Subject: Feed axis motor, 20,000 a year

Hello,

We supply complete feed axes to a large machine tool builder, who reopens our prices every year. We need an AC servo motor of 1 kW with a holding brake and an absolute encoder. It is a mid-priced product: cost matters a great deal, but a failed axis costs us more than we save on the motor.

Output: 3.2 N m at 3,000 rpm, 5.9 N m at stall, 23 N m peak, 4,000 rpm top speed. Cogging must stay below 2 % of rated torque. Our three-phase 200 V amplifier gives up to 32 A for short peaks. The shaft end must take 392 N across and 490 N along, either way.

Some axes are vertical. Without power the brake must hold 8.3 N m, and on a 10 mm pitch screw the slide may sink by no more than 0.05 mm as the brake takes over. The brake supply is 24 V, give or take 10 %. The encoder must give 262,144 counts a turn and keep its turn count on our backup cell.

The motor must fit our present brackets:
- 130 mm square flange, 110 h7 pilot 3 mm high, four 9 mm holes on a 145 mm circle for M8 bolts fitted from behind. Our bore is open inside the pilot.
- Shaft tip 58 mm from the flange face: M10 x 1.25 thread 12 mm long, then a 1:10 taper 28 mm long, 16 mm at its large end, with a 5 mm key.
- Our cables take an MS3102 shell 18 receptacle with four pins for power, and CM10 one-touch receptacles with two pins for the brake and ten for the encoder, all on one side.

Behind the flange face we have 195 mm of length, and on the cable side 130 mm from the axis. One fitter lifts the motor into place, so please stay below 9.5 kg.

It works in coolant spray and air of 40 °C, so we need IP67 with the plugs on, except at the shaft.

Regards,
Purchasing, feed axes

The designer's answer:

**What the axis asks of the motor**

At 3,000 rpm (314 rad/s), 3.2 N m is 1 kW. The peak is seven times that, so magnets, iron and shaft are sized by 23 N m and the copper by 5.9 N m at stall.

The side load acts at the tip. The bearing centres lie 70.5 and 146 mm from it, so the front bearing carries 392 × 146 / 75.5 = 758 N and the rear one 366 N. The front bearing also takes the thrust both ways.

**Fitting brake and encoder into 195 mm**

From the flange face backwards come the front bearing, the stator, the rear bearing, the brake and the encoder, 176 mm in all. The winding decides much of this length. With overlapping coils, end turns of about 20 mm at each end would run into the flange's ribs and the rear bracket's web, and add some 10 mm of housing. Coils wound round single teeth need 8.5 mm up to the ring board that joins them, so I use twelve teeth and eight poles.

The stator is 122 mm across with a 74 mm bore and a 50 mm core. Each tooth carries 39 turns of 0.9 mm wire, which I estimate at 0.93 N m an ampere with warm magnets. Rated torque then takes about 3.5 A. The voltage between lines at 3,000 rpm is 0.93 / 3 × 314 × √3 = 169 V, inside the 200 V supply before the winding's own drop, which is still to be worked out. At 4,000 rpm it would be 225 V, so the amplifier must weaken the field there. The peak needs 23 / 0.93 = 25 A before the iron saturates, and about 29 A is my allowance.

**A rotor that does not cog**

Surface magnets would need curved pieces and a sleeve, and the air gap is only 0.6 mm. Plain blocks of 22 x 4.5 mm buried in the sheets need neither. Twelve teeth and eight poles cog every 15 degrees, so the rotor is split into two packs that stand 7.5 degrees apart. Both use the same sheet: the keyway sits 3.75 degrees off a pole, and one pack is turned over. The crowned poles smooth the torque further.

**Holding the stator and shedding its heat**

Iron housings would add about 2.5 kg to some 1.5 kg of aluminium and break the mass limit. The frame has one section along its length, so it is extruded in 6063-T6 with its grooves and corner hollows, then sawn. A cast frame would need draft and thicker walls.

The frame is shrunk on the core with 0.18 mm of interference. Aluminium outgrows steel here by 0.0014 mm a kelvin, so at 100 °C 0.07 mm remains, and the fit lets go near 150 °C. Two dowels clock the core as it drops in. The corner hollows leave room for the washers of the M8 bolts.

**Shaft and bearings**

The shaft is C45. At the rear end of the taper's keyway the largest round section that fits is 12.1 mm, and 23 N m gives 16 × 23,000 / (π × 12.1³) = 66 MPa of shear. With 392 N at the very tip, the 8.2 mm thread relief sees 32 × 392 × 12 / (π × 8.2³) = 87 MPa of bending. The keyway's section also sees 81 MPa of bending. Both notches are drawn sharp: they need radii, and a fatigue sum before release.

The front bearing is a 6205. Outward thrust passes from the shaft's shoulder through the bearing to the flange. Inward thrust passes through a circlip to a plate with four M4 screws. The rear 6203 floats under a wave washer, so heat cannot load the pair. The oil seal sits in a boss 5 mm proud of the flange face, inside the customer's open bore, which saves length behind it.

**A brake that holds and hardly sinks**

Six springs of 74 N close the brake. One friction face would hold 444 N × 0.0385 m × 0.35 = 6.0 N m, too little. A floating disc with two faces holds 12 N m, and 8.3 N m while friction stays at 0.25 or more.

The disc slides on fourteen splines. Their total play is about 0.16 mm at 15.9 mm radius, or 0.57 degrees. The armature's play on its spacers adds 0.18 degrees once the disc slips on the fixed plate. Together that is 0.75 / 360 × 10 = 0.021 mm on the screw, or 0.042 mm if tolerances double every play. Tighter splines could jam, since sintered teeth meet a blanked gap.

A sudden power cut is worse. A slide that pulls with 8.3 N m weighs some 530 kg and, slowed by the rotor's inertia, falls at about 5 m/s². In the 20 ms or more that such a brake takes to close, it drops at least 5 × 0.02² / 2 = 0.001 m, or 1 mm. The model below still cuts both supplies together, so before release for vertical axes the amplifier must be made to hold the slide until the brake has closed, in a mains failure from its capacitors; whether their charge lasts has to be worked out.

The coil has 690 turns and 30 ohm, so it draws 0.8 A. At 21.6 V and hot, about 39 ohm, it still gives 380 ampere-turns. I estimate that opening across the 0.2 mm gap takes 210.

**Reading 262,144 counts beside a brake**

One count is 0.53 µm on a track of 22 mm radius. A purely magnetic encoder would sit just behind the brake's magnet, whose field changes whenever it switches. I choose a glass disc read by light, and use a magnet only to count turns.

A two-lip seal on a hardened sleeve keeps lining dust from the disc. The sensor's gap is 0.6 mm, set by a shim under the disc's hub. Thrust, wobble and heat move it between about 0.1 and 0.85 mm by estimate. Two dowels place the board over the track.

**Keeping coolant out**

Three O-rings seal the large spigots and two the encoder's, each squeezed by 25 %. Flat gaskets seal the power box and the receptacles. No thread that starts outside opens into a sealed room. The box stands on four bare pads, which set its gasket's squeeze and carry the earth.

**Tools that 20,000 a year pays for**

- Flange, rear bracket, brake housing, encoder base, cover and power box are die-cast in A380. They have draft, cored pockets and 0.5 mm of stock on turned faces.
- Stator and rotor sheets come from progressive dies, two million of each a year. The stator stack is welded, the rotor packs are bonded.
- Insulators, bobbin and caps are moulded. The brake's magnet body is forged with its groove, then turned. Armature and fixed plate are blanked and ground. Hub and spacers are sintered.
- Bearings, seals, magnets, code disc, receptacles and screws are bought.

**Leads, assembly and service**

Three phase leads run from the power box through a silicone bush to the ring board; the earth lead has its own screw in the bracket. The brake leads stay inside the brake housing. The encoder leads end in a plug.

The rotor goes into the flange first. The wound stator is lowered over it in a guide, because the magnets pull sideways. The rear bracket follows, and four M5 bolts from the flange side tie the three housings. The brake is built on its magnet body, screwed into its housing and lowered while 24 V holds it open, so its disc finds the pointed splines. Encoder, power box and caps follow.

For service, four screws free the encoder cover and three the board. The brake comes off with its housing once the encoder is out. After encoder work the poles' zero must be stored again.

**Check against the brief**

- 1 kW at 3,000 rpm, 5.9 N m at stall, 23 N m within 32 A, 4,000 rpm: to be tested. Stall torque depends on how well the bracket takes heat.
- Cogging below 2 %: estimated at 1.5 %, to be tested.
- Shaft loads: strength not shown until the shaft's fatigue sum is done. With both at their limit and the wave washer's 70 N added, the front bearing sees about 1.3 kN against a 14 kN rating: (14 / 1.3)³ million turns, some 6,900 h at 3,000 rpm. Heavier duty needs a larger bearing, so the buyer must name the hours.
- Brake, 8.3 N m: met by calculation at a friction of 0.25 or more; worn linings to be tested. Sinking: 0.021 to 0.042 mm from play, so met if the amplifier holds the axis until the springs have closed the brake; missed in a sudden power cut without that hold, at 1 mm or more, and the drop with it is to be tested. Opening at 21.6 V, and the coil's heat at 26.4 V: to be tested.
- Encoder counts: the 18 bit disc and sensor give 262,144; that they are read over the whole range of the gap has to be shown from the sensor's data and the tolerances. Turn count on the cell: to be tested.
- Flange, pilot, shaft end and receptacles: met as drawn, with 130 mm square, 110 h7 x 3, four 9 mm holes on 145; tip at 58, M10 x 1.25 over 12 with its relief, 1:10 from 16 over 28, 5 mm key; shell 18 and two CM10 on one side.
- Length: met, 176 mm. Cable side: met without the plugs, 113 mm, or 114 mm with the cap. A power plug does not fit in the 17 mm left, so a question to the buyer: must the 130 mm take the plugs too?
- Mass: met, 8.5 kg of 9.5 kg.
- IP67 and 40 °C air: to be tested. The encoder board may reach 90 to 100 °C, so its chips must be of a 125 °C grade.
- Price: not costed.

The trade-offs I accept are the brake's small rock, and torque ripple that rises at peak current, to about 12 % by estimate. The shrink fit, which must stay well below 150 °C, is still open: the frame's heat at stall and the fit's tolerances have to be worked out, and the interference raised if they leave too little grip.

design.py (build123d, millimetres) builds the pieces and their assembly, and ends with product, the parts list, where each made piece names the folder of its shop programs. Its other words: bodies: what moves as one, the first standing still; joins: how the copies of a body hold; joints: a tree, each at 0 in the pose drawn; after: joints that move first; flexible: thin and springy; stops: copies that meet at the end of a range; springs: their two ends; cables: drawn only; order: each copy with the way it comes from, and how far; show: about six seconds of the product at work; stands: false if it is held, hung or bolted down; mounted: what a wall, door or bench holds; in_place: wound, tied or threaded where it sits; yearly: how many are made in a year; spec: the ratings, loads, sizes and flows of such a product; drives: what moves each axis; tools: tool points with their payload. Part 1 of 3:

FILE: design.py
"""AC servo motor, 1 kW, 130 mm flange, with taper shaft, holding brake and absolute encoder."""

import math

from build123d import *


# ---------------------------------------------------------------- the stack, from the shaft's tip up
SHAFT_OUT = 58
FLANGE_H = 17
FRAME_H = 57
BRACKET_H = 27.5
HOUSING_H = 30.5
PEDESTAL_H = 5
BASE_T = 7
COVER_H = 32
Z_FRAME = SHAFT_OUT + FLANGE_H
Z_BRACKET = Z_FRAME + FRAME_H
Z_HOUSING = Z_BRACKET + BRACKET_H
Z_BASE = Z_HOUSING + HOUSING_H + PEDESTAL_H
Z_COVER = Z_BASE + BASE_T

# ---------------------------------------------------------------- shop sizes
STOCK = 0.5  # on cast faces that are machined
DRAFT = 0.6  # degrees, outside
CORE_DRAFT = 2.5  # degrees, inside
CAST_R = 0.6  # inside corners
LEAD_IN = 0.5
SLIP = 0.06  # play of a spigot, off its diameter
CLEAR = {2.5: 2.9, 3: 3.4, 4: 4.5, 5: 5.5}
PITCH = {2.5: 0.45, 3: 0.5, 4: 0.7, 5: 0.8}

# ---------------------------------------------------------------- outline of the body
BODY = 130
SIDE_FLAT = 40  # the left and right sides fall away beyond this flat
SIDE_FALL = 1.5
HOLLOW_AT = 42  # walls of the four corner hollows, from the axis
HOLLOW_R = 12  # leaves room for an ISO 7089 M8 washer on each mounting hole
HORN_R = 1.5
HORN_POCKET = [(-39, -61, 1.5), (-24.5, -61, 1.5), (-39, -52.8, 1.5)]  # cored in each horn that has no bolt
TIE_AT = (33, -59)  # one of four bolts, each a quarter turn from the last
TIE_D = 5
JOINT = (124.3, 3.5, 1)  # spigot diameter, its height and the O-ring's cord
ENCODER_JOINT = (75, 4, 1.5)
RECESS_PLAY = 0.2
GLAND_DEPTH, GLAND_ROOM, GLAND_LEAD_IN = 0.75, 1.4, 0.4  # in cords: a squeeze of 25 %, behind a cone of 30 degrees that opens to the full cord

# ---------------------------------------------------------------- flange: 110 h7 pilot, four M8 bolts on a circle of 145
FLANGE_T = 12
FLANGE_CORNER_D = 167
FLANGE_CORNER_R = 5
PILOT_D, PILOT_H, PILOT_WALL = 110, 3, 4.5
MOUNT_CIRCLE, MOUNT_D = 145, 9
MOUNT_CHAMFER = 0.4  # on both mouths of each mounting hole
NOTCH_W, NOTCH_H = 13, 7
FLANGE_WEB = (0.5, 4.5)  # its two faces
FLANGE_ROOM_D = 118
FACE_POCKET, FACE_POCKET_H = [(-51, -61.5, 1.5), (-22, -61.5, 1.5), (-41.5, -48.5, 1.5), (-42.5, -56.5, 4)], 8
FACE_CORE_D, FACE_CORES = 4.5, [(44.8, -59.5), (41, -50.5), (45.2, -44.6), (21.5, -60)]  # round the notch and the mounting hole
SEAL_BOSS_D, SEAL_BOSS_H = 48, 5
FRONT_BOSS_D = 61
RIB_T, RIBS = 3, 8
FRONT_SEAL = (22, 40, 7)  # shaft, bore, width
SEAL_STOP_D = 36
FRONT_BEARING = (25, 52, 15, 33.6, 7.9)  # 6205: bore, outside, width, inner ring, ball
FRONT_BEARING_AT = 5  # above the flange face
FRONT_SHOULDER_D = 45
RETAINER, RETAINER_NIP = (72, 46, 2), 0.15  # outside, bore, thickness; the bearing stands proud of its boss by the nip, so the plate clamps it
RETAINER_SCREW_R, RETAINER_LUG_D = 31, 8
FRONT_BOSS_H = FRONT_BEARING_AT + FRONT_BEARING[2] - RETAINER_NIP

# ---------------------------------------------------------------- frame
FRAME_BORE = 120  # as extruded
FRONT_GROOVES = [(9.7, 2, 0.8), (14.8, 3.6, 2.4), (21, 3.6, 3.8), (27.3, 3.6, 3.8)]  # place, width, depth
SIDE_GROOVE = (25.3, 8, 4)
# The frame goes over the core at 220 deg C. Heat opens the fit by 0.0014 a kelvin: a frame of 100 deg C still grips by 0.07 and holds some 400 N m, and it lets go at 150.
# The fit swells the frame, so its spigots take their last cut after it, on a mandrel in the stator's bore
STATOR_TIGHT = 0.18
# Two dowels clock the core as it drops in.
DOWEL_D, DOWEL_L, DOWEL_R, DOWEL_TURN, DOWEL_PLAY = 4, 24, 58.6, 135, 0.2
DOWEL_BOSS_D = 7.2
LABEL, LABEL_R = (25, 28, 0.2), 1
LABEL_AT = 27.5  # above the frame's lower end

# ---------------------------------------------------------------- stator: 12 teeth
SHEET_T = 0.5
SHEETS = 100
CORE_H = SHEETS * SHEET_T
Z_CORE = 85
STATOR_D, STATOR_BORE = 122, 74
TEETH, TOOTH_W = 12, 13
SLOT_FROM, SLOT_TO, SLOT_MOUTH, SLOT_FLOOR_R = 38.6, 53, 3, 2
WELD_NOTCH_D, WELD_NOTCHES = 3, 6
STATOR_TURN = 15
# One piece of film lines each slot and stands out of both ends, so that 2.5 of air and of creepage lie between wire and iron at the least.
LINER_T, LINER_PLAY, LINER_PAST, LINER_LIP, LINER_BEND_R = 0.25, 0.02, 2.5, 2.2, 0.3
PLINTH_H, SADDLE_H, CHEEK_H, CHEEK_T = 2.7, 3.7, 8.5, 1.4
CHEEK_W = (19, 26.4)  # inner and outer cheek
PEG_R, PEG_HOLE_D, PEG_PLAY, PEG_L = 53.5, 2, 0.2, 2.5  # locates each insulator on its tooth
COIL_FROM, COIL_TO, END_TURNS_H = 41.2, 52.5, 4.3
PHASE_GAP = 2.4  # the winding needle's lane between neighbouring coils
TURNS, WIRE_D = 39, 0.9  # over its enamel the wire fills 56 % of the room beside that lane
TAIL_AT = (50.3, 9.5)
RING_BOARD = (76, 114, 1.6)
TAIL_HOLE_D, LEAD_HOLE_D, LEAD_PAD_R = 1.3, 1.8, 53.5
FIRST_COIL = 8  # this tooth and the next two face the power box

# ---------------------------------------------------------------- rotor: 8 crowned poles over buried magnets
# Two packs stand half a cogging step apart: cogging is under 1.5 % of the rated torque, and ripple under 3 %.
ROTOR_D, ROTOR_BORE, ROTOR_TIGHT = 72.8, 36, 0.05
POLES, PACKS, SKEW = 8, 2, 7.5
PACK_SHEETS = SHEETS // PACKS
PACK_H = PACK_SHEETS * SHEET_T
CROWN_R, CROWN_ARC, VALLEY_R = 24, 60, 2
MAGNET_W, MAGNET_T, MAGNET_TOP, MAGNET_PLAY = 22, 4.5, 32.7, 0.05
MAGNET_R = MAGNET_TOP - MAGNET_T / 2
BARRIER_TIP, BARRIER_STOP = (32, 12.7), 1  # air at each end of a magnet keeps its flux from short-circuiting; the stop holds it sideways
END_PLATE_D, END_PLATE_T = 71, 2  # the balancing holes differ from rotor to rotor and are left out
END_PLATE_TIGHT = 0.09  # in a bored hole, so that the stainless plates still grip the shaft when they are warm
ROTOR_TURN = 55

# ---------------------------------------------------------------- rear bracket
BRACKET_ROOM_D, WINDING_ROOM_D = 120, 122  # behind the web and before it
BRACKET_WEB = (17.5, 20)
REAR_BOSS_D, REAR_BOSS = 49, (7.5, 24)
REAR_BEARING = (17, 40, 12, 24.4, 6.7)  # 6203
Z_REAR_BEARING = 140
REAR_SHOULDER_D = 31
WAVE = (33.2, 39.6, 0.5, 1.9)  # bore, outside, sheet, working height
WINDOW, WINDOW_AT, WINDOW_R, WINDOW_DEPTH = (15, 8), (8.5, 14.1), 3.5, 8  # for the phase leads
BUSH_L, BUSH_COLLAR, BUSH_SQUEEZE, LEAD_PITCH, LEAD_D = 6, 1, 0.3, 4.5, 2  # the bush in that window grips each lead
WALL_BOSS_D, WALL_BOSS_OUT = 8, 61.4  # keeps the left box screws' holes blind
EARTH_AT = (21, 19)  # on the faced seat, which is kept free of paint
HORN_CORE_D, HORN_CORE_AT = 3.4, (26.3, -60.7)  # beside each bolt
BOX_SEAT_OUT = 64.4  # the faced seat of the power box

# ---------------------------------------------------------------- brake housing
HOUSING_DRAFT = 0.8
STEP_AT, STEP_IN = 34, 1.7  # the side steps in beyond each bolt
HOUSING_ROOM_D, HOUSING_TOP_T = 122, 2.5
PEDESTAL_D, LUG_D = 83, 9
LUG_BOSS_D, LUG_BOSS_H = 8, 1.5  # under the ceiling: keeps the base screws' holes blind
BRAKE_PAD_AT, BRAKE_PAD_OUT = (-27, 15), 67
PAD_W = 27.5
BRAKE_HOLE_D, BRAKE_HOLE_DEPTH = 19, 22

# ---------------------------------------------------------------- brake
# Six springs of 74 N hold 12 N m on two faces of 38.5 mean radius at a friction of 0.35, and 8.3 N m down to 0.24.
# Opening takes 210 ampere-turns; the hot coil gives 380 at 21.6 V. The splines let the braked shaft rock by just under 0.6 degree.
BRAKE_D = 108
YOKE_H, YOKE_BORE = 17.5, 26
YOKE_SPIGOT = (34, 2.5)
YOKE_FALL = (31, 41.5)  # between these radii the back falls away under the housing's bosses
Z_YOKE = 169.5
COIL_GROOVE = (58, 84, 13)  # inside, outside, depth
YOKE_SCREW_R = 23
LEAD_SLOT_W, LEAD_SLOT_H, LEAD_SLOT_TURN = 6, 9, 240
BOBBIN_T, BOBBIN_PLAY = 1.4, 0.2
BOBBIN_R = BOBBIN_T / 2  # where the cheeks meet the core; the bore's mouths are rounded by one wall more
GATE_FLAT = 0.5  # on the rims of the cheeks: the gate's vestige stays clear of the groove's wall
SPRINGS, SPRING_R, POCKET_D, POCKET_H = 6, 48, 8.5, 13
SPRING_D, SPRING_WIRE, SPRING_COILS, SPRING_FREE = 8, 1.2, 6, 20
AIR_GAP = 0.2
ARMATURE_T, ARMATURE_BORE = 4.8, 38
CARRIER_T, LINING_T = 2, 1.5
LINING_D, LINING_BORE = 87, 66
PLATE_T, PLATE_BORE = 2.8, 60
SPACER_D, SPACER_R, SPACER_TURN, SPACER_PLAY = 8, 48.5, 60, 0.15
DISC_T = CARRIER_T + 2 * LINING_T
SPACER_H = AIR_GAP + ARMATURE_T + DISC_T  # ground in grades of 0.05, and picked to suit the bonded disc
Z_PLATE_FACE = Z_YOKE - SPACER_H
SPLINES, SPLINE_ROOT_D, SPLINE_TIP_D = 14, 29.5, 34
SPLINE_W = (4.2, 2.8)  # at the root and at the tip
SPLINE_PLAY = 0.07  # a flank: the disc still floats with the thickest sintered tooth in the narrowest blanked gap
SPLINE_LEAD_IN = (0.6, 2)  # each flank falls away by this much over this length, the tips twice as far
HUB_BORE, HUB_H, HUB_NECK_H = 16, 14, 6
Z_HUB = Z_REAR_BEARING + REAR_BEARING[2]

# ---------------------------------------------------------------- encoder
OCTAGON, OCTAGON_SIDE = 86, 57
BASE_SCREW_AT, COVER_SCREW_AT = (28, -37), (-28, -37)
BASE_ROOM_D, BASE_WEB = 69, (1, 4)
SLEEVE, SLEEVE_AT = (15, 12, 12), -5  # outside, bore, width: a needle bearing's inner ring, as a hard race for the dust seal
REAR_SEAL = (SLEEVE[0], 24, 7)  # keeps lining dust from the disc: two lips with grease between them
SEAL_HUB_D, SEAL_HUB = 30, (-2, 7)
POST_D, POST_R, POST_TURN = 6, 30, 90
BOARD_DOWEL_D, BOARD_DOWEL_L, BOARD_DOWEL_IN, BOARD_DOWEL_PLAY = 2, 8, 5, 0.05  # two dowels put the read head over the track
TRACK_R, LIGHT_TURN = 22, 150  # the code track, and where it is read
LED_D, LED_H, LED_FLANGE, LED_TAB, LED_PITCH, LED_LEAD_D = 4.7, 5.5, (5.4, 0.3), 1, 2.54, 0.45  # JEDEC TO-46 with a lens
LED_SEAT_D, LED_SEAT, LED_BOSS_D, LED_BOSS_H, LED_SLOT = 5.9, 10, 10, 14, (3, 6.5)  # the slot takes the tab and the leads
FOOT_T, FOOT_GAP = 7, 10
DRUM_D, DRUM_R, COVER_T = 81, 3, 2.5
ENCODER_PAD_Z, ENCODER_PAD_OUT = 19.8, 41.5
ENCODER_HOLE_DEPTH = 10
DISC_HUB_D, DISC_SEAT_D, DISC_HUB_H, DISC_HUB_GRIP = 18, 27, 11.5, 5.5
DISC_SEAT = (7, 9)  # the two faces of the hub's collar
HUB_SCREW_SEAT = (9, 8)  # counterbore and the height of its floor: the screw's head turns under the closed board
DISC_FIT = 0.02  # play of the hub on the shaft: it runs true within 0.01
DISC_PLAY = 0.1  # of the disc's bore on the hub: room to true the track, and for the warm aluminium to grow inside the glass
CODE_DISC_D, CODE_DISC_T = 51, 1
TURN_MAGNET = (24, 1.5)
SENSOR, MASK_T = (7, 7, 1.7), 1.1
READ_GAP = 0.6  # from disc to mask; it stays open when inward thrust lifts the shaft by the front bearing's play and give
GAP_SHIM = (10, 5, 0.5)  # under the hub, picked in steps of 0.1 to give that gap
BOARD_D, BOARD_T, BOARD_FLAT = 68, 1.6, 28
BOARD_NOTCH_D = 7  # for the LED's leads
SOCKET_AT, LED_SOCKET_AT = (0, 14), (-22, 2)  # JST PH, 8 and 2 ways
PH_PITCH, PH_W, PH_H, PH_MATED, PH_TIGHT = 2, 4.5, 6, 8, 0.06

# ---------------------------------------------------------------- shaft: taper 1:10 from 16, tip M10 x 1.25, keys DIN 6885
TIP_D, TIP_PITCH, TIP_L, TIP_RELIEF = 10, 1.25, 12, (8.2, 2.5)
TAPER_D, TAPER_L, TAPER = 16, 28, 0.1
COLLAR_D, COLLAR_H, ABUTMENT_D, REAR_ABUTMENT_D = 41, 2.5, 31, 22
SHAFT_L = 208
TAIL_D, NECK_D = SLEEVE[1], 14
SHAFT_CLIP = (23.9, 1.2, 1.3, 1.7)  # DIN 471 25 x 1.2: groove, thickness, groove width, land
HUB_CLIP = (15.2, 1, 1.1, 1.5)  # DIN 471 16 x 1
BEARING_TIGHT = 0.012  # mean interference of a k5 seat
RELIEF_W, RELIEF_IN = 1.5, 0.3
KEY_W, KEYWAY_IN, HUB_KEYWAY_OUT = 5, 3, 2.3
TAPER_KEY, TAPER_KEY_FLOOR, HUB_KEY = 20, 4.3, 12
CORE_KEY, CORE_KEY_PLAY = 40, 0.05  # it only clocks the two packs
TAIL_THREAD = (4, 10, 13)  # size, tapped, drilled
Z_FRONT_BEARING = SHAFT_OUT + FRONT_BEARING_AT
Z_DISC_HUB = SHAFT_L + GAP_SHIM[2] - DISC_HUB_GRIP
Z_CODE_DISC = Z_DISC_HUB + DISC_SEAT[1]
Z_BOARD = Z_CODE_DISC + CODE_DISC_T + READ_GAP + MASK_T + SENSOR[2]
POST_H = round(Z_BOARD - Z_BASE, 2)

# ---------------------------------------------------------------- power box and receptacles
POWER_AT = (13.5, 137.8)
GASKET_T, GASKET_GAP, GASKET_PLAY = 0.8, 0.65, 0.6  # free, and as the screws' set torque squeezes it
BOX_GASKET_T, BOX_GASKET_GAP = 1.5, 1.2
BOX_PAD_D = 6  # four faced pads, kept free of paint, stand on the bracket's bare seat: they set the gasket's squeeze and earth the box
TOWER = (40, 37, 25.5)
TOWER_DRAFT = 1.2
BOX_FOOT_X, BOX_FOOT_Y = (-29.5, 28.5), (-5.3, 21.7)
BOX_FOOT_T, EAR_T, RIDGE_H = 5.8, 9.5, 14.5
BOX_SCREW_X, BOX_SCREW_Y = (-23.5, 25), (0.8, 18.3)  # the right pair
BOX_ROOM, BOX_ROOM_Y = (31, 20.5, 11), 8.2
BOX_CORE_W, BOX_BOSS_R, BOX_FLOOR_T = 30, 3.5, 3
# flange, its thickness, hole pitch, screw, barrel, its length, rear barrel, its length
POWER_SOCKET = (35, 3.2, 27, 3, 28.6, 18, 25.4, 6)  # MS3102 shell 18, thread 1 1/8-18
SMALL_SOCKET = (25.4, 2, 18.3, 2.5, 18.2, 6.5, 15, 5)  # one-touch servo type CM10, with a short barrel into which the plug reaches
POWER_WELL, SMALL_WELL = 13.5, 8  # from the mouth to the insert
SMALL_HOLE_D = 16
CUP_L = 3.5
POWER_PINS = [(-3.4, 3.4), (-3.4, -3.4), (3.4, -3.4), (3.4, 3.4)]  # U, V, W, earth
BRAKE_PINS = [(-2, 0), (2, 0)]
ENCODER_PINS = [(2.4 * column, row) for column in range(-2, 3) for row in (2, -2)]
CAP_T, CAP_GRIP, CAP_TAPER, CAP_STRETCH = 1.3, 2.5, 0.22, 0.3
POWER_CAP, SMALL_CAP = (33.5, 16), (21.5, 5)  # brim, skirt length

ON_FLOOR = (Align.CENTER, Align.CENTER, Align.MIN)
HANGING = (Align.CENTER, Align.CENTER, Align.MAX)


# ================================================================ sketches and places
def lean(height, degrees=CORE_DRAFT):
    return height * math.tan(math.radians(degrees))


def turned(point, degrees):
    x, y = point
    c, s = math.cos(math.radians(degrees)), math.sin(math.radians(degrees))
    return x * c - y * s, x * s + y * c


def around(point, count, start=0):
    return [turned(point, start + 360 * k / count) for k in range(count)]


def square(pitch, centre=(0, 0)):
    return [(centre[0] + x, centre[1] + y) for x, y in around((pitch / 2, pitch / 2), 4)]


def facing(out):
    """The plane of a face that looks toward the cables, that far from the axis."""
    return Plane.XZ.offset(out)


def outline(corners, plane=Plane.XY):
    """A face through corners; a third number rounds that corner."""
    with BuildSketch(plane) as face:
        with BuildLine():
            Polyline(*[corner[:2] for corner in corners], close=True)
        make_face()
        for radius in sorted({corner[2] for corner in corners if len(corner) > 2}):
            rounded = [corner[:2] for corner in corners if corner[2:] == (radius,)]
            fillet([v for v in face.vertices() if any(math.dist((v.X, v.Y), at) < 1e-6 for at in rounded)], radius)
    return face.sketch


def half_section(*corners):
    """A face to revolve about z, through (radius, height) corners."""
    return outline(corners, Plane.XZ)


def bore_section(path):
    return half_section(*path, (0, path[-1][1]), (0, path[0][1]))


def beyond(path, height):
    """What lies between a turned face and that height."""
    return half_section(*path, (path[-1][0], height), (path[0][0], height))


def body_corners(stepped=False):
    """The square body with its four hollow corners."""
    out, corners = BODY / 2, []
    for quarter in range(4):
        fall = SIDE_FALL * (quarter % 2)
        slope = fall / (HOLLOW_AT - SIDE_FLAT / 2)
        side = [(-HOLLOW_AT, -HOLLOW_AT, HOLLOW_R), (-HOLLOW_AT, fall - out, HORN_R)]
        side += [(-SIDE_FLAT / 2, -out), (SIDE_FLAT / 2, -out)] if fall else []
        if stepped:
            start = slope * (STEP_AT - SIDE_FLAT / 2) - out
            side += [(STEP_AT, start), (STEP_AT + STEP_IN, start + STEP_IN), (HOLLOW_AT, start + STEP_IN, HORN_R)]
        else:
            side += [(HOLLOW_AT, fall - out, HORN_R)]
        corners += [(*turned(corner[:2], 90 * quarter), *corner[2:]) for corner in side]
    return corners


def octagon_corners():
    return [(*turned((x, -OCTAGON / 2), 90 * quarter), 1) for quarter in range(4) for x in (-OCTAGON_SIDE / 2, OCTAGON_SIDE / 2)]


def recess_path(joint, mouth, way, inner_d):
    """A spigot's recess, with the O-ring's room at its mouth."""
    d, height, cord = joint
    seat, groove, room, cone = d / 2, (d - SLIP) / 2 + GLAND_DEPTH * cord, GLAND_ROOM * cord, GLAND_LEAD_IN * cord
    steps = [(groove + lean(cone, 30), 0), (groove, cone), (groove, room), (seat + 0.3, room), (seat, room + 0.3), (seat, height + RECESS_PLAY), (inner_d / 2, height + RECESS_PLAY)]
    return [(r, mouth + way * z) for r, z in steps]


def cast_recess(joint, mouth, way):
    """The same recess as cast."""
    d, height, _ = joint
    return [(d / 2 - STOCK + lean(height), mouth - way * STOCK), (d / 2 - STOCK, mouth + way * (height + RECESS_PLAY - STOCK))]


def spigot_path(joint, root, way, inner_d, outer_d):
    d, height, _ = joint
    r = (d - SLIP) / 2
    steps = [(inner_d / 2, height), (r - 0.4, height), (r, height - 0.4), (r, 0), (outer_d / 2, 0)]
    return [(r, root + way * z) for r, z in steps]


def seat_path(d, mouth, floor, stop_d, lead_in=LEAD_IN):
    """A bore with a lead-in and a shoulder."""
    way = math.copysign(lead_in, floor - mouth)
    return [(d / 2 + lead_in, mouth), (d / 2, mouth + way), (d / 2, floor), (stop_d / 2, floor)]


TIES = around(TIE_AT, 4)
MOUNTS = around((MOUNT_CIRCLE / 2, 0), 4, 45)
BASE_SCREWS = around(BASE_SCREW_AT, 4)
COVER_SCREWS = around(COVER_SCREW_AT, 4)
YOKE_SCREWS = around((YOKE_SCREW_R, 0), 4, 45)
SPACERS = around((SPACER_R, 0), 3, SPACER_TURN)
POCKETS = around((SPRING_R, 0), SPRINGS, 180 / SPRINGS)
POSTS = around((POST_R, 0), 3, POST_TURN)
BOARD_DOWELS = around((POST_R, 0), 2)
RETAINER_SCREWS = around((RETAINER_SCREW_R, 0), 4)
LIGHT_AT = turned((TRACK_R, 0), LIGHT_TURN)
BOX_SCREWS = [(x, y) for x in BOX_SCREW_X for y in BOX_SCREW_Y]
BRACKET_SCREWS = [(POWER_AT[0] + x, POWER_AT[1] - Z_BRACKET + y) for x, y in BOX_SCREWS]
DOWELS = around((DOWEL_R, 0), 2, DOWEL_TURN)
LEAD_HOLES = [(k * LEAD_PITCH, 0) for k in (-1, 0, 1)]
TOOTH_TURNS = [STATOR_TURN + 360 * k / TEETH for k in range(TEETH)]
LEAD_PADS = [turned((LEAD_PAD_R, 0), turn) for turn in TOOTH_TURNS[FIRST_COIL:FIRST_COIL + 3]]
BODY_CORNER_D = 2 * math.hypot(BODY / 2 + 1, HOLLOW_AT + 1)
OCTAGON_CORNER_D = math.hypot(OCTAGON + 2, OCTAGON_SIDE + 2)
SMALL_TAPPED, M3_TAPPED, BOX_TAPPED, BASE_TAPPED, EARTH_TAPPED, RETAINER_TAPPED = 4.1, 7.3, 4.8, 6.1, 8, 9.2  # thread depths; none opens from the outside into a sealed room

# turned faces, each in the order in which the tool meets them
FLANGE_PILOT = [(PILOT_D / 2 - PILOT_WALL - 1, -PILOT_H), (PILOT_D / 2 - LEAD_IN, -PILOT_H), (PILOT_D / 2 - 0.01, LEAD_IN - PILOT_H), (PILOT_D / 2 - 0.01, 0), (FLANGE_CORNER_D / 2 + 1, 0)]
FLANGE_SEAL_SEAT = seat_path(FRONT_SEAL[1], -SEAL_BOSS_H, FRONT_SEAL[2] - SEAL_BOSS_H, SEAL_STOP_D) + [(SEAL_STOP_D / 2, FRONT_BEARING_AT - 1)]
FLANGE_BEARING_SEAT = [(RETAINER[0] / 2, FRONT_BOSS_H), *seat_path(FRONT_BEARING[1], FRONT_BOSS_H, FRONT_BEARING_AT, FRONT_SHOULDER_D - 2)]
FLANGE_RECESS = recess_path(JOINT, FLANGE_H, -1, FLANGE_ROOM_D - 2)
FRAME_CLEAR_D = 2 * DOWEL_R - DOWEL_BOSS_D - 2
FRAME_SPIGOTS = [spigot_path(JOINT, root, way, FRAME_CLEAR_D, BODY_CORNER_D) for root, way in ((0, -1), (FRAME_H, 1))]
FRAME_SEAT = seat_path(STATOR_D - STATOR_TIGHT, FRAME_H + JOINT[1], Z_CORE - Z_FRAME, FRAME_CLEAR_D, 0.3)
BRACKET_RECESS = recess_path(JOINT, 0, 1, WINDING_ROOM_D - 2)
WAVE_SEAT = Z_REAR_BEARING - Z_BRACKET + REAR_BEARING[2] + WAVE[3]
BRACKET_BEARING_SEAT = seat_path(REAR_BEARING[1], REAR_BOSS[0], WAVE_SEAT, REAR_SHOULDER_D - 2)
BRACKET_SPIGOT = spigot_path(JOINT, BRACKET_H, 1, BRACKET_ROOM_D - 2, BODY_CORNER_D)
HOUSING_RECESS = recess_path(JOINT, 0, 1, HOUSING_ROOM_D - 2)
YOKE_SEAT = Z_YOKE + YOKE_H - Z_HOUSING
HOUSING_YOKE_SEAT = [(YOKE_SCREW_R + 8, YOKE_SEAT), (YOKE_SPIGOT[0] / 2 + LEAD_IN, YOKE_SEAT), (YOKE_SPIGOT[0] / 2, YOKE_SEAT + LEAD_IN), (YOKE_SPIGOT[0] / 2, HOUSING_H + 1)]
PEDESTAL_TOP = HOUSING_H + PEDESTAL_H
PEDESTAL_RECESS = recess_path(ENCODER_JOINT, PEDESTAL_TOP, -1, ENCODER_JOINT[0] - 6)
BASE_SPIGOTS = [spigot_path(ENCODER_JOINT, root, way, BASE_ROOM_D - 2, OCTAGON_CORNER_D) for root, way in ((0, -1), (BASE_T, 1))]
BASE_SEAL_SEAT = seat_path(REAR_SEAL[1], SEAL_HUB[0], SEAL_HUB[0] + REAR_SEAL[2], REAR_SEAL[0] + 3)
COVER_RECESS = recess_path(ENCODER_JOINT, 0, 1, ENCODER_JOINT[0] - 4)


# ================================================================ housings
def cored(corners, z, depth, draft=1.5):
    """A pocket that narrows from its mouth at z; a negative depth goes down."""
    with BuildPart() as core:
        with BuildSketch(Plane.XY.offset(z)):
            add(outline(corners))
        with BuildSketch(Plane.XY.offset(z + depth)):
            add(outline(corners))
            offset(amount=-lean(abs(depth), draft))
        loft(ruled=True)
        fillet(core.faces().sort_by(Axis.Z)[-1 if depth > 0 else 0].edges(), CAST_R)
    return core.part


def cored_holes(places, wide, narrow, low, high):
    """Holes that two pins form, from both sides."""
    with BuildPart() as pins:
        with Locations(*places):
            add(revolve(bore_section([(wide / 2, low), (narrow / 2, (low + high) / 2), (wide / 2, high)]), Axis.Z, mode=Mode.PRIVATE))
    return pins.part


def rib(inner_r, outer_r, height):
    """A drafted rib along x, with a round crest and fillets at its foot on z = 0."""
    crest, root = RIB_T / 2 - lean(height), RIB_T / 2
    side = [(root + 2, -1), (root + 2, 0), (root, 0, 1), (crest, height, 1)]
    with BuildPart() as part:
        extrude(outline(side + [(-y, *rest) for y, *rest in side[::-1]], Plane.YZ.offset(inner_r)), amount=outer_r - inner_r, dir=(1, 0, 0))
    return part.part


def bolt_notches():
    """The tie bolts' heads lie in notches that are open to the sides."""
    with BuildPart() as notches:
        with BuildSketch(Plane.XY.offset(-STOCK)):
            with PolarLocations(0, 4):
                with Locations((TIE_AT[0], TIE_AT[1] - NOTCH_W / 2)):
                    SlotCenterToCenter(NOTCH_W, NOTCH_W, rotation=90)
        extrude(amount=NOTCH_H + STOCK, taper=CORE_DRAFT)
    return notches.part


def flange_casting():
    seal_r, bearing_r = FRONT_SEAL[1] / 2 - STOCK, FRONT_BEARING[1] / 2 - STOCK
    seal_floor, pilot_r = FRONT_SEAL[2] - SEAL_BOSS_H - STOCK, PILOT_D / 2 + STOCK
    boss_top = FRONT_BOSS_H + STOCK
    with BuildPart() as casting:
        with BuildSketch(Plane.XY.offset(-STOCK)) as plate:
            Rectangle(BODY, BODY)
            Circle(FLANGE_CORNER_D / 2, mode=Mode.INTERSECT)
            fillet(plate.vertices(), FLANGE_CORNER_R)
        extrude(amount=FLANGE_T + STOCK, taper=DRAFT)
        extrude(outline(body_corners(), Plane.XY.offset(-STOCK)), amount=FLANGE_H + 2 * STOCK, taper=DRAFT)
        revolve(bore_section([(pilot_r, -PILOT_H - STOCK), (pilot_r + lean(PILOT_H), -STOCK)]), Axis.Z)
        revolve(half_section((SEAL_BOSS_D / 2, -PILOT_H - STOCK), (SEAL_BOSS_D / 2 + lean(PILOT_H + 1, 5), FLANGE_WEB[0], 1), (PILOT_D / 2 - PILOT_WALL - lean(PILOT_H + 1, 5), FLANGE_WEB[0], 1),
                             (PILOT_D / 2 - PILOT_WALL, -PILOT_H - STOCK)), Axis.Z, mode=Mode.SUBTRACT)
        revolve(bore_section([(SEAL_BOSS_D / 2 - lean(SEAL_BOSS_H - PILOT_H - STOCK, 5), -SEAL_BOSS_H), (SEAL_BOSS_D / 2, -PILOT_H - STOCK)]), Axis.Z)
        # room for the end turns, round the bearing's boss
        ledge = cast_recess(JOINT, FLANGE_H, -1)
        revolve(bore_section([*ledge, (FLANGE_ROOM_D / 2, ledge[1][1]), (FLANGE_ROOM_D / 2 - lean(FLANGE_T - FLANGE_WEB[1]), FLANGE_WEB[1], 2)]), Axis.Z, mode=Mode.SUBTRACT)
        revolve(bore_section([(FRONT_BOSS_D / 2, boss_top), (FRONT_BOSS_D / 2 + lean(boss_top - FLANGE_WEB[1], 1.5), FLANGE_WEB[1], 2), (FRONT_BOSS_D / 2 + 4, FLANGE_WEB[1]), (FRONT_BOSS_D / 2 + 4, FLANGE_WEB[1] - 1)]), Axis.Z)
        with Locations(*[(x, y, FLANGE_WEB[1]) for x, y in RETAINER_SCREWS]):
            Cone(RETAINER_LUG_D / 2 + lean(boss_top - FLANGE_WEB[1], 1.5), RETAINER_LUG_D / 2, boss_top - FLANGE_WEB[1], align=ON_FLOOR)
        with Locations((0, 0, FLANGE_WEB[1])), PolarLocations(0, RIBS, 180 / RIBS):
            add(rib(FRONT_BOSS_D / 2 - 1, FLANGE_ROOM_D / 2 + 1, FLANGE_T - FLANGE_WEB[1] - 1))
        revolve(bore_section([(seal_r + lean(FRONT_SEAL[2], 2), -SEAL_BOSS_H), (seal_r, seal_floor), (SEAL_STOP_D / 2 - STOCK, seal_floor), (SEAL_STOP_D / 2 - STOCK, FRONT_BEARING_AT - 1),
                              (FRONT_SHOULDER_D / 2 - lean(1.5), FRONT_BEARING_AT - 1), (FRONT_SHOULDER_D / 2, FRONT_BEARING_AT + STOCK), (bearing_r - lean(FRONT_BEARING[2], 1), FRONT_BEARING_AT + STOCK), (bearing_r + 0.1, boss_top)]), Axis.Z, mode=Mode.SUBTRACT)
        with Locations(*[(x, y, -STOCK) for x, y in MOUNTS]):
            Cone(MOUNT_D / 2 - STOCK - lean(FLANGE_T, 2), MOUNT_D / 2 - STOCK, FLANGE_T + STOCK, align=ON_FLOOR, mode=Mode.SUBTRACT)
        add(bolt_notches(), mode=Mode.SUBTRACT)
        add(cored_holes(TIES, TIE_D, TIE_D - 0.6, NOTCH_H, FLANGE_H + STOCK), mode=Mode.SUBTRACT)
        with PolarLocations(0, 4):
            add(cored(FACE_POCKET, -STOCK, FACE_POCKET_H + STOCK, 3), mode=Mode.SUBTRACT)
            add(cored(HORN_POCKET, FLANGE_H + STOCK, FACE_POCKET_H + 3 - FLANGE_H, 4), mode=Mode.SUBTRACT)
            with Locations(*[(x, y, -STOCK) for x, y in FACE_CORES]):
                Cone(FACE_CORE_D / 2, FACE_CORE_D / 2 - lean(FACE_POCKET_H, 3), FACE_POCKET_H + STOCK, align=ON_FLOOR, mode=Mode.SUBTRACT)
    return casting.part


def make_flange():
    with BuildPart() as flange:
        add(flange_casting())
        revolve(beyond(FLANGE_PILOT, -SEAL_BOSS_H), Axis.Z, mode=Mode.SUBTRACT)
        revolve(beyond([(BODY_CORNER_D / 2, FLANGE_H), *FLANGE_RECESS], FLANGE_H + 1), Axis.Z, mode=Mode.SUBTRACT)
        revolve(bore_section(FLANGE_SEAL_SEAT), Axis.Z, mode=Mode.SUBTRACT)
        revolve(bore_section([(RETAINER[0] / 2, FRONT_BOSS_H + 1), *FLANGE_BEARING_SEAT]), Axis.Z, mode=Mode.SUBTRACT)
        with Locations(*[(x, y, FRONT_BOSS_H) for x, y in RETAINER_SCREWS]):
            add(tapped_hole(4, RETAINER_TAPPED), mode=Mode.SUBTRACT)
        with Locations(*TIES):
            Hole(CLEAR[TIE_D] / 2)
        with Locations(*MOUNTS):
            Hole(MOUNT_D / 2)
        chamfer(flange.edges(Select.LAST).filter_by(GeomType.CIRCLE), MOUNT_CHAMFER)
    return flange.part


def make_bearing_retainer():
    with BuildPart() as retainer:
        add(ring(*RETAINER))
        with Locations(*RETAINER_SCREWS):
            Hole(CLEAR[4] / 2)
    return retainer.part


def frame_section():
    """The extruded profile. The grooves deepen as the bore falls away from the side."""
    with BuildSketch() as section:
        add(outline(body_corners()))
        for turn, (at, width, depth) in [(0, groove) for groove in FRONT_GROOVES] + [(90, SIDE_GROOVE)]:
            with PolarLocations(0, 2, turn):
                with Locations((-at, -BODY / 2), (at, -BODY / 2)):
                    RectangleRounded(width, 2 * depth, 0.6, mode=Mode.SUBTRACT)
        Circle(FRAME_BORE / 2, mode=Mode.SUBTRACT)
        with Locations(*DOWELS):
            Circle(DOWEL_BOSS_D / 2)
        fillet([v for v in section.vertices() if any(math.dist((v.X, v.Y), at) < DOWEL_BOSS_D / 2 + 0.01 for at in DOWELS) and abs(math.hypot(v.X, v.Y) - FRAME_BORE / 2) < 0.01], 1)
    return section.sketch


def make_frame():
    with BuildPart() as frame:
        extrude(Pos(0, 0, -JOINT[1]) * frame_section(), amount=FRAME_H + 2 * JOINT[1])
        for path, past in zip(FRAME_SPIGOTS, (-JOINT[1] - 1, FRAME_H + JOINT[1] + 1)):
            revolve(beyond(path, past), Axis.Z, mode=Mode.SUBTRACT)
        revolve(bore_section(FRAME_SEAT), Axis.Z, mode=Mode.SUBTRACT)
        with Locations((0, 0, Z_CORE - Z_FRAME)):  # relief for the first lamination's edge
            Cylinder(STATOR_D / 2 + RELIEF_IN, RELIEF_W, align=ON_FLOOR, mode=Mode.SUBTRACT)
        with Locations(*TIES):
            Hole(CLEAR[TIE_D] / 2)
        with Locations(*DOWELS):
            Hole(DOWEL_D / 2)
    return frame.part


def bracket_casting():
    room_r, boss_r, seat_r = BRACKET_ROOM_D / 2, REAR_BOSS_D / 2, REAR_BEARING[1] / 2 - STOCK
    under, over = BRACKET_WEB
    top, ledge = BRACKET_H + JOINT[1] + STOCK, cast_recess(JOINT, 0, 1)
    with BuildPart() as casting:
        extrude(outline(body_corners(), Plane.XY.offset(-STOCK)), amount=BRACKET_H + 2 * STOCK, taper=DRAFT)
        revolve(bore_section([(JOINT[0] / 2 + STOCK + lean(JOINT[1]), BRACKET_H), (JOINT[0] / 2 + STOCK, top)]), Axis.Z)
        revolve(bore_section([*ledge, (WINDING_ROOM_D / 2, ledge[1][1]), (WINDING_ROOM_D / 2 - lean(under - JOINT[1]), under, 1), (boss_r + lean(under - REAR_BOSS[0]), under, 1.5), (boss_r, REAR_BOSS[0]),
                              (seat_r + 0.1, REAR_BOSS[0]), (seat_r - lean(REAR_BEARING[2], 1), WAVE_SEAT - STOCK), (REAR_SHOULDER_D / 2, WAVE_SEAT - STOCK), (REAR_SHOULDER_D / 2, REAR_BOSS[1]),
                              (boss_r, REAR_BOSS[1]), (boss_r + lean(REAR_BOSS[1] - over, 5), over, 1.5), (room_r, over, 1), (room_r + lean(top - over, 2), top)]), Axis.Z, mode=Mode.SUBTRACT)
        with BuildPart(mode=Mode.PRIVATE) as wall_boss:
            with Locations((BRACKET_SCREWS[0][0], -WALL_BOSS_OUT)):
                add(revolve(bore_section([(WALL_BOSS_D / 2, JOINT[1] + RECESS_PLAY, CAST_R), (WALL_BOSS_D / 2 + lean(under - JOINT[1], 1), under), (WALL_BOSS_D / 2 + lean(under - JOINT[1], 1), over),
                                          (WALL_BOSS_D / 2, BRACKET_H, CAST_R)]), Axis.Z, mode=Mode.PRIVATE))
            Cylinder(JOINT[0] / 2 - STOCK, BRACKET_H, align=ON_FLOOR, mode=Mode.INTERSECT)
        add(wall_boss.part)
        with Locations((0, 0, over)), PolarLocations(0, 6, SPACER_TURN / 2):  # ribs pass between the brake's screws
            add(rib(boss_r - 1, room_r + 1, REAR_BOSS[1] - over - 1))
        add(cored_holes(TIES, TIE_D - PITCH[TIE_D] - 0.2, 3.2, -STOCK, BRACKET_H + STOCK), mode=Mode.SUBTRACT)
        add(cored_holes(around(HORN_CORE_AT, 4), HORN_CORE_D, HORN_CORE_D - 0.8, -STOCK, BRACKET_H + STOCK), mode=Mode.SUBTRACT)
        with PolarLocations(0, 4):
            for mouth, way in ((-STOCK, 1), (BRACKET_H + STOCK, -1)):
                add(cored(HORN_POCKET, mouth, way * (BRACKET_H / 2 - 1), CORE_DRAFT), mode=Mode.SUBTRACT)
    return casting.part


def make_rear_bracket():
    with BuildPart() as bracket:
        add(bracket_casting())
        revolve(beyond([(BODY_CORNER_D / 2, 0), *BRACKET_RECESS], -1), Axis.Z, mode=Mode.SUBTRACT)
        revolve(beyond(BRACKET_SPIGOT, BRACKET_H + JOINT[1] + 1), Axis.Z, mode=Mode.SUBTRACT)
        revolve(bore_section(BRACKET_BEARING_SEAT), Axis.Z, mode=Mode.SUBTRACT)
        with Locations(*TIES):
            Hole(TIE_D / 2)
        split(bisect_by=facing(BOX_SEAT_OUT), keep=Keep.BOTTOM)
        with BuildSketch(facing(BOX_SEAT_OUT)):
            with Locations(WINDOW_AT):
                RectangleRounded(*WINDOW, WINDOW_R)
        extrude(amount=-WINDOW_DEPTH, mode=Mode.SUBTRACT)
        with Locations(facing(BOX_SEAT_OUT)):
            with Locations(*BRACKET_SCREWS):
                add(tapped_hole(3, BOX_TAPPED), mode=Mode.SUBTRACT)
            with Locations(EARTH_AT):
                add(tapped_hole(4, EARTH_TAPPED), mode=Mode.SUBTRACT)
    return bracket.part


def drilled_depth(size, tapped):
    return tapped + 1.6 * PITCH[size]


def tapped_hole(size, tapped, drilled=None):
    """A blind thread below z = 0, with the rest of its core hole and the drill's point."""
    core, drilled = (size - PITCH[size]) / 2, drilled or drilled_depth(size, tapped)
    with BuildPart() as hole:
        revolve(half_section((0, 0), (size / 2, 0), (size / 2, -tapped), (core, -tapped), (core, -drilled), (0, -drilled - lean(core, 20))), Axis.Z)
    return hole.part


def receptacle_core(beyond_pad=2):
    """The hole behind the brake's receptacle."""
    with BuildPart() as core:
        with Locations(facing(BRAKE_PAD_OUT - BRAKE_HOLE_DEPTH)), Locations(BRAKE_PAD_AT):
            Cone(BRAKE_HOLE_D / 2 - lean(BRAKE_HOLE_DEPTH, 2), BRAKE_HOLE_D / 2 + lean(beyond_pad, 2), BRAKE_HOLE_DEPTH + beyond_pad, rotation=(0, 0, 180), align=ON_FLOOR)
    return core.part


def housing_casting():
    room_r, ceiling, ledge = HOUSING_ROOM_D / 2, HOUSING_H - HOUSING_TOP_T, cast_recess(JOINT, 0, 1)
    pad_r, hole_r = YOKE_SCREW_R + 6, YOKE_SPIGOT[0] / 2 - STOCK
    with BuildPart() as casting:
        extrude(outline(body_corners(stepped=True), Plane.XY.offset(-STOCK)), amount=HOUSING_H + STOCK, taper=HOUSING_DRAFT)
        with BuildSketch(Plane.XY.offset(-STOCK)):  # the pad runs down to the parting
            with Locations((BRAKE_PAD_AT[0], -BRAKE_PAD_OUT - 2 * STOCK)):
                Rectangle(PAD_W, 6, align=(Align.CENTER, Align.MIN))
        extrude(amount=BRAKE_PAD_AT[1] + PAD_W / 2 + STOCK, taper=HOUSING_DRAFT)
        with BuildSketch(Plane.XY.offset(HOUSING_H)):
            Circle(PEDESTAL_D / 2)
            for x, y in BASE_SCREWS:
                with Locations(Location((0.95 * x, 0.95 * y), math.degrees(math.atan2(y, x)))):
                    SlotCenterToCenter(0.1 * math.hypot(x, y), LUG_D)
        extrude(amount=PEDESTAL_H + STOCK, taper=CORE_DRAFT)
        revolve(bore_section([*ledge, (room_r, ledge[1][1]), (room_r - lean(ceiling - JOINT[1], 1.8), ceiling, 2), (pad_r + 0.5, ceiling), (pad_r, YOKE_SEAT - STOCK), (hole_r, YOKE_SEAT - STOCK), (hole_r - 0.2, HOUSING_H),
                              (ENCODER_JOINT[0] / 2 - STOCK - lean(PEDESTAL_H), HOUSING_H, CAST_R), (ENCODER_JOINT[0] / 2 - STOCK, PEDESTAL_TOP + STOCK)]), Axis.Z, mode=Mode.SUBTRACT)
        with Locations(*[(x, y, ceiling) for x, y in BASE_SCREWS]):
            Cone(LUG_BOSS_D / 2, LUG_BOSS_D / 2 + lean(LUG_BOSS_H, 15), LUG_BOSS_H, align=HANGING)
        add(cored_holes(TIES, TIE_D, TIE_D - 1, -STOCK, HOUSING_H), mode=Mode.SUBTRACT)
        with PolarLocations(0, 3, 90, 270):  # the fourth horn holds the receptacle
            add(cored(HORN_POCKET, -STOCK, ceiling - 1, 1.7), mode=Mode.SUBTRACT)
        add(receptacle_core(), mode=Mode.SUBTRACT)
    return casting.part


def make_brake_housing():
    with BuildPart() as housing:
        add(housing_casting())
        revolve(beyond([(BODY_CORNER_D / 2 + 2, 0), *HOUSING_RECESS], -1), Axis.Z, mode=Mode.SUBTRACT)
        revolve(half_section(*HOUSING_YOKE_SEAT, (0, HOUSING_H + 1), (0, YOKE_SEAT - 1), (HOUSING_YOKE_SEAT[0][0], YOKE_SEAT - 1)), Axis.Z, mode=Mode.SUBTRACT)
        revolve(beyond([(OCTAGON_CORNER_D / 2, PEDESTAL_TOP), *PEDESTAL_RECESS], PEDESTAL_TOP + 1), Axis.Z, mode=Mode.SUBTRACT)
        with Locations(*TIES):
            Hole(CLEAR[TIE_D] / 2)
        with Locations(*YOKE_SCREWS):
            Hole(CLEAR[4] / 2)
        with Locations(*[(x, y, PEDESTAL_TOP) for x, y in BASE_SCREWS]):
            add(tapped_hole(4, BASE_TAPPED), mode=Mode.SUBTRACT)
        split(bisect_by=facing(BRAKE_PAD_OUT), keep=Keep.BOTTOM)
        with Locations(facing(BRAKE_PAD_OUT)):
            with Locations(*square(SMALL_SOCKET[2], BRAKE_PAD_AT)):
                add(tapped_hole(SMALL_SOCKET[3], SMALL_TAPPED), mode=Mode.SUBTRACT)
    return housing.part


def base_casting():
    spigot_r, room_r, hub_r, seal_r = ENCODER_JOINT[0] / 2 + STOCK, BASE_ROOM_D / 2, SEAL_HUB_D / 2, REAR_SEAL[1] / 2 - STOCK
    low, high, seal_floor = -ENCODER_JOINT[1] - STOCK, BASE_T + ENCODER_JOINT[1] + STOCK, SEAL_HUB[0] + REAR_SEAL[2] - STOCK
    under, over = BASE_WEB
    with BuildPart() as casting:
        extrude(outline(octagon_corners(), Plane.XY.offset(-STOCK)), amount=BASE_T + 2 * STOCK, taper=1.5)
        revolve(bore_section([(spigot_r, low), (spigot_r + 0.2, -STOCK), (spigot_r + 0.2, BASE_T + STOCK), (spigot_r, high)]), Axis.Z)
        revolve(bore_section([(room_r + lean(under - low, 4), low), (room_r, under, 1), (hub_r + 0.2, under, 1), (hub_r, SEAL_HUB[0]), (seal_r + 0.1, SEAL_HUB[0]), (seal_r - 0.15, seal_floor),
                              (REAR_SEAL[0] / 2 + 2.5, seal_floor), (REAR_SEAL[0] / 2 + 2.5, SEAL_HUB[1]), (hub_r, SEAL_HUB[1]), (hub_r + 0.3, over, 1), (room_r, over, 1), (room_r + lean(high - over, 3.5), high)]), Axis.Z, mode=Mode.SUBTRACT)
        with Locations(*[(x, y, over) for x, y in POSTS + BOARD_DOWELS]):
            Cone(POST_D / 2 + lean(POST_H - over, 1.5), POST_D / 2, POST_H + STOCK - over, align=ON_FLOOR)
        with Locations((*LIGHT_AT, over)):
            Cone(LED_BOSS_D / 2, LED_BOSS_D / 2 - lean(LED_BOSS_H - over), LED_BOSS_H - over, align=ON_FLOOR)
    return casting.part


def make_encoder_base():
    with BuildPart() as base:
        add(base_casting())
        for path, past in zip(BASE_SPIGOTS, (-ENCODER_JOINT[1] - 1, BASE_T + ENCODER_JOINT[1] + 1)):
            revolve(beyond(path, past), Axis.Z, mode=Mode.SUBTRACT)
        revolve(bore_section(BASE_SEAL_SEAT), Axis.Z, mode=Mode.SUBTRACT)
        split(bisect_by=Plane.XY.offset(POST_H), keep=Keep.BOTTOM)
        with Locations(*BASE_SCREWS):
            Hole(CLEAR[4] / 2)
        with Locations(*COVER_SCREWS):
            Hole(3 / 2)
        with Locations(*[(x, y, POST_H) for x, y in POSTS]):
            add(tapped_hole(3, M3_TAPPED), mode=Mode.SUBTRACT)
        with Locations(*[(x, y, POST_H) for x, y in BOARD_DOWELS]):
            Cylinder(BOARD_DOWEL_D / 2, BOARD_DOWEL_IN, align=HANGING, mode=Mode.SUBTRACT)
            Cylinder(BOARD_DOWEL_D / 2 - 0.1, BOARD_DOWEL_IN + 1, align=HANGING, mode=Mode.SUBTRACT)
        with Locations((*LIGHT_AT, LED_SEAT)):
            Cylinder(LED_SEAT_D / 2, LED_BOSS_H, align=ON_FLOOR, mode=Mode.SUBTRACT)
        with BuildSketch(Plane.XY.offset(LED_SLOT[1])):  # way out for the LED's leads
            with Locations(Location(turned((TRACK_R + LED_BOSS_D / 4, 0), LIGHT_TURN), LIGHT_TURN)):
                SlotCenterToCenter(LED_BOSS_D / 2 + 1, LED_SLOT[0])
        extrude(amount=LED_BOSS_H, mode=Mode.SUBTRACT)
    return base.part

def cover_casting():
    drum_r, ledge = DRUM_D / 2, cast_recess(ENCODER_JOINT, 0, 1)
    with BuildPart() as casting:
        with BuildSketch(Plane.XY.offset(-STOCK)):
            add(outline(octagon_corners()))
            with PolarLocations(0, 4):  # gaps for the heads of the base's screws
                with Locations((BASE_SCREW_AT[0], BASE_SCREW_AT[1] - FOOT_GAP / 2)):
                    SlotCenterToCenter(FOOT_GAP, FOOT_GAP, rotation=90, mode=Mode.SUBTRACT)
        extrude(amount=FOOT_T + STOCK, taper=1.5)
        revolve(bore_section([(drum_r, FOOT_T - 1), (drum_r - lean(COVER_H - FOOT_T, 1), COVER_H, DRUM_R)]), Axis.Z)
        with BuildSketch(Plane.XY.offset(FOOT_T - 1)):
            with Locations((0, -ENCODER_PAD_OUT - 2 * STOCK)):
                Rectangle(PAD_W, 10, align=(Align.CENTER, Align.MIN))
        pad = extrude(amount=ENCODER_PAD_Z + PAD_W / 2 - FOOT_T + 0.5, taper=1, mode=Mode.PRIVATE)
        add(pad.fillet(DRUM_R, pad.faces().sort_by(Axis.Z)[-1].edges().filter_by(Axis.Y)))
        room_r = ledge[1][0] - 0.3
        revolve(bore_section([*ledge, (room_r, ledge[1][1]), (room_r - lean(COVER_H - ENCODER_JOINT[1], 1.8), COVER_H - COVER_T, 1.5)]), Axis.Z, mode=Mode.SUBTRACT)
    return casting.part


def make_encoder_cover():
    with BuildPart() as cover:
        add(cover_casting())
        revolve(beyond([(OCTAGON_CORNER_D / 2, 0), *COVER_RECESS], -1), Axis.Z, mode=Mode.SUBTRACT)
        with Locations(*COVER_SCREWS):
            Hole(CLEAR[3] / 2)
        with Locations(facing(ENCODER_PAD_OUT)):
            with Locations((0, FOOT_T)):
                Box(PAD_W + 4, COVER_H, 3, align=(Align.CENTER, Align.MIN, Align.MIN), mode=Mode.SUBTRACT)
            with Locations((0, ENCODER_PAD_Z)):
                Cylinder(SMALL_HOLE_D / 2, ENCODER_HOLE_DEPTH, align=HANGING, mode=Mode.SUBTRACT)
            with Locations(*square(SMALL_SOCKET[2], (0, ENCODER_PAD_Z))):
                add(tapped_hole(SMALL_SOCKET[3], SMALL_TAPPED), mode=Mode.SUBTRACT)
    return cover.part


def box_foot():
    (x0, x1), (y0, y1) = BOX_FOOT_X, BOX_FOOT_Y
    return [(x0, y0, 1), (x1, y0, 1), (x1, y1, 1), (x0, y1, 1)]


def box_gasket_corners():
    """The foot's outline, notched round the four pads, which keep the gasket in place."""
    (x0, x1), (y0, y1), room = BOX_FOOT_X, BOX_FOOT_Y, (BOX_PAD_D + GASKET_PLAY) / 2
    xa, xb, ya, yb = BOX_SCREW_X[0] + room, BOX_SCREW_X[1] - room, BOX_SCREW_Y[0] + room, BOX_SCREW_Y[1] - room
    return [(x, y, 1) for x, y in ((xa, y0), (xb, y0), (xb, ya), (x1, ya), (x1, yb), (xb, yb), (xb, y1), (xa, y1), (xa, yb), (x0, yb), (x0, ya), (xa, ya))]


def box_window():
    x, y = BOX_ROOM[0] / 2, BOX_ROOM[1] / 2
    return [(sx * x, BOX_ROOM_Y + sy * y, 3) for sx, sy in ((-1, -1), (1, -1), (1, 1), (-1, 1))]


def box_room():
    return cored(box_window(), 0, BOX_ROOM[2], 3)


def box_casting():
    """The receptacle's axis is z, and the foot's face is z = 0."""
    width, height, out = TOWER
    ear, pad = BOX_SCREW_Y[1] - BOX_SCREW_Y[0] - 7.2, BOX_GASKET_GAP + STOCK
    with BuildPart() as casting:
        extrude(outline(box_foot()), amount=BOX_FOOT_T, taper=TOWER_DRAFT)
        with BuildSketch():  # the ears stand higher between the screws
            with Locations((sum(BOX_FOOT_X) / 2, sum(BOX_SCREW_Y) / 2)):
                Rectangle(BOX_FOOT_X[1] - BOX_FOOT_X[0], ear)
        extrude(amount=EAR_T, taper=TOWER_DRAFT)
        with BuildSketch():
            with Locations((0, BOX_FOOT_Y[1])):
                Rectangle(width, 8, align=(Align.CENTER, Align.MAX))
        extrude(amount=RIDGE_H, taper=TOWER_DRAFT)
        with BuildSketch():
            RectangleRounded(width, height, 2)
        extrude(amount=out, taper=TOWER_DRAFT)
        add(box_room(), mode=Mode.SUBTRACT)
        wall, boss = BOX_CORE_W / 2, POWER_SOCKET[2] / 2 - BOX_BOSS_R  # a boss for each screw stands in the corners
        cross = [(*turned((x, y), 90 * quarter), r) for quarter in range(4) for x, y, r in ((wall, boss, 1.5), (boss, boss, BOX_BOSS_R - 0.1), (boss, wall, 1.5))]
        add(cored(cross, out, BOX_FLOOR_T - out, 2), mode=Mode.SUBTRACT)
        with Locations(*BOX_SCREWS):
            Cone(BOX_PAD_D / 2, BOX_PAD_D / 2 + lean(pad, 5), pad, align=HANGING)
            Cone(CLEAR[3] / 2 + lean(pad), CLEAR[3] / 2, pad, align=HANGING, mode=Mode.SUBTRACT)
            Cone(CLEAR[3] / 2, CLEAR[3] / 2 + lean(BOX_FOOT_T, 2), BOX_FOOT_T, align=ON_FLOOR, mode=Mode.SUBTRACT)
    return casting.part


def make_power_box():
    with BuildPart() as box:
        add(box_casting())
        split(bisect_by=Plane.XY.offset(-BOX_GASKET_GAP), keep=Keep.TOP)
        with Locations(*[(x, y, TOWER[2]) for x, y in square(POWER_SOCKET[2])]):
            add(tapped_hole(POWER_SOCKET[3], M3_TAPPED), mode=Mode.SUBTRACT)
    return box.part


# ================================================================ stator
def stator_slot():
    """Corners of the slot beside the tooth on x; it opens into the bore."""
    half = 180 / TEETH
    mouth = lambda x: (x, lean(x, half) - SLOT_MOUTH / 2 / math.cos(math.radians(half)))
    side = [mouth(STATOR_BORE / 2 - 3), (*mouth(SLOT_FROM), 0.4), (SLOT_FROM, TOOTH_W / 2, 0.3), (SLOT_TO, TOOTH_W / 2, 0.3)]
    other = [(*turned((corner[0], -corner[1]), 2 * half), *corner[2:]) for corner in side[::-1]]
    return [*side, (SLOT_TO, lean(SLOT_TO, half), SLOT_FLOOR_R), *other]


def make_stator_lamination():
    with BuildPart() as lamination:
        with BuildSketch():
            Circle(STATOR_D / 2)
            Circle(STATOR_BORE / 2, mode=Mode.SUBTRACT)
            with PolarLocations(0, TEETH):
                add(outline(stator_slot()), mode=Mode.SUBTRACT)
            with PolarLocations(PEG_R, TEETH):
                Circle(PEG_HOLE_D / 2, mode=Mode.SUBTRACT)
            with PolarLocations(STATOR_D / 2, WELD_NOTCHES, 180 / WELD_NOTCHES):
                Circle(WELD_NOTCH_D / 2, mode=Mode.SUBTRACT)
            with PolarLocations(DOWEL_R + DOWEL_D / 2, len(DOWELS), DOWEL_TURN - STATOR_TURN):
                SlotCenterToCenter(DOWEL_D, DOWEL_D + DOWEL_PLAY, mode=Mode.SUBTRACT)
        extrude(amount=SHEET_T)
    return lamination.part


LINER_FROM, LINER_TO, LINER_SIDE = SLOT_FROM + LINER_PLAY, SLOT_TO - LINER_PLAY, TOOTH_W / 2 + LINER_PLAY
LINER_L = CORE_H + 2 * LINER_PAST
SADDLE_W, SADDLE_R = TOOTH_W + 2 * (LINER_T + 0.05), SADDLE_H - PLINTH_H - 0.1


def liner_face(inward):
    """Corners of the film's back (0) or front (LINER_T), from lip to lip, with the radius of each fold."""
    half, fold = 180 / TEETH, LINER_BEND_R + LINER_T - inward
    side = [(LINER_FROM + inward, LINER_SIDE + LINER_LIP), (LINER_FROM + inward, LINER_SIDE + inward, fold), (LINER_TO - inward, LINER_SIDE + inward, fold)]
    other = [(*turned((corner[0], -corner[1]), 2 * half), *corner[2:]) for corner in side[::-1]]
    return [*side, (LINER_TO - inward, lean(LINER_TO - inward, half), SLOT_FLOOR_R + LINER_T - inward), *other]


def make_slot_liner():
    """It lies in the slot beside the tooth on x, and z = 0 is the core's middle."""
    with BuildPart() as liner:
        extrude(outline(liner_face(0) + liner_face(LINER_T)[::-1]), amount=LINER_L / 2, both=True)
    return liner.part
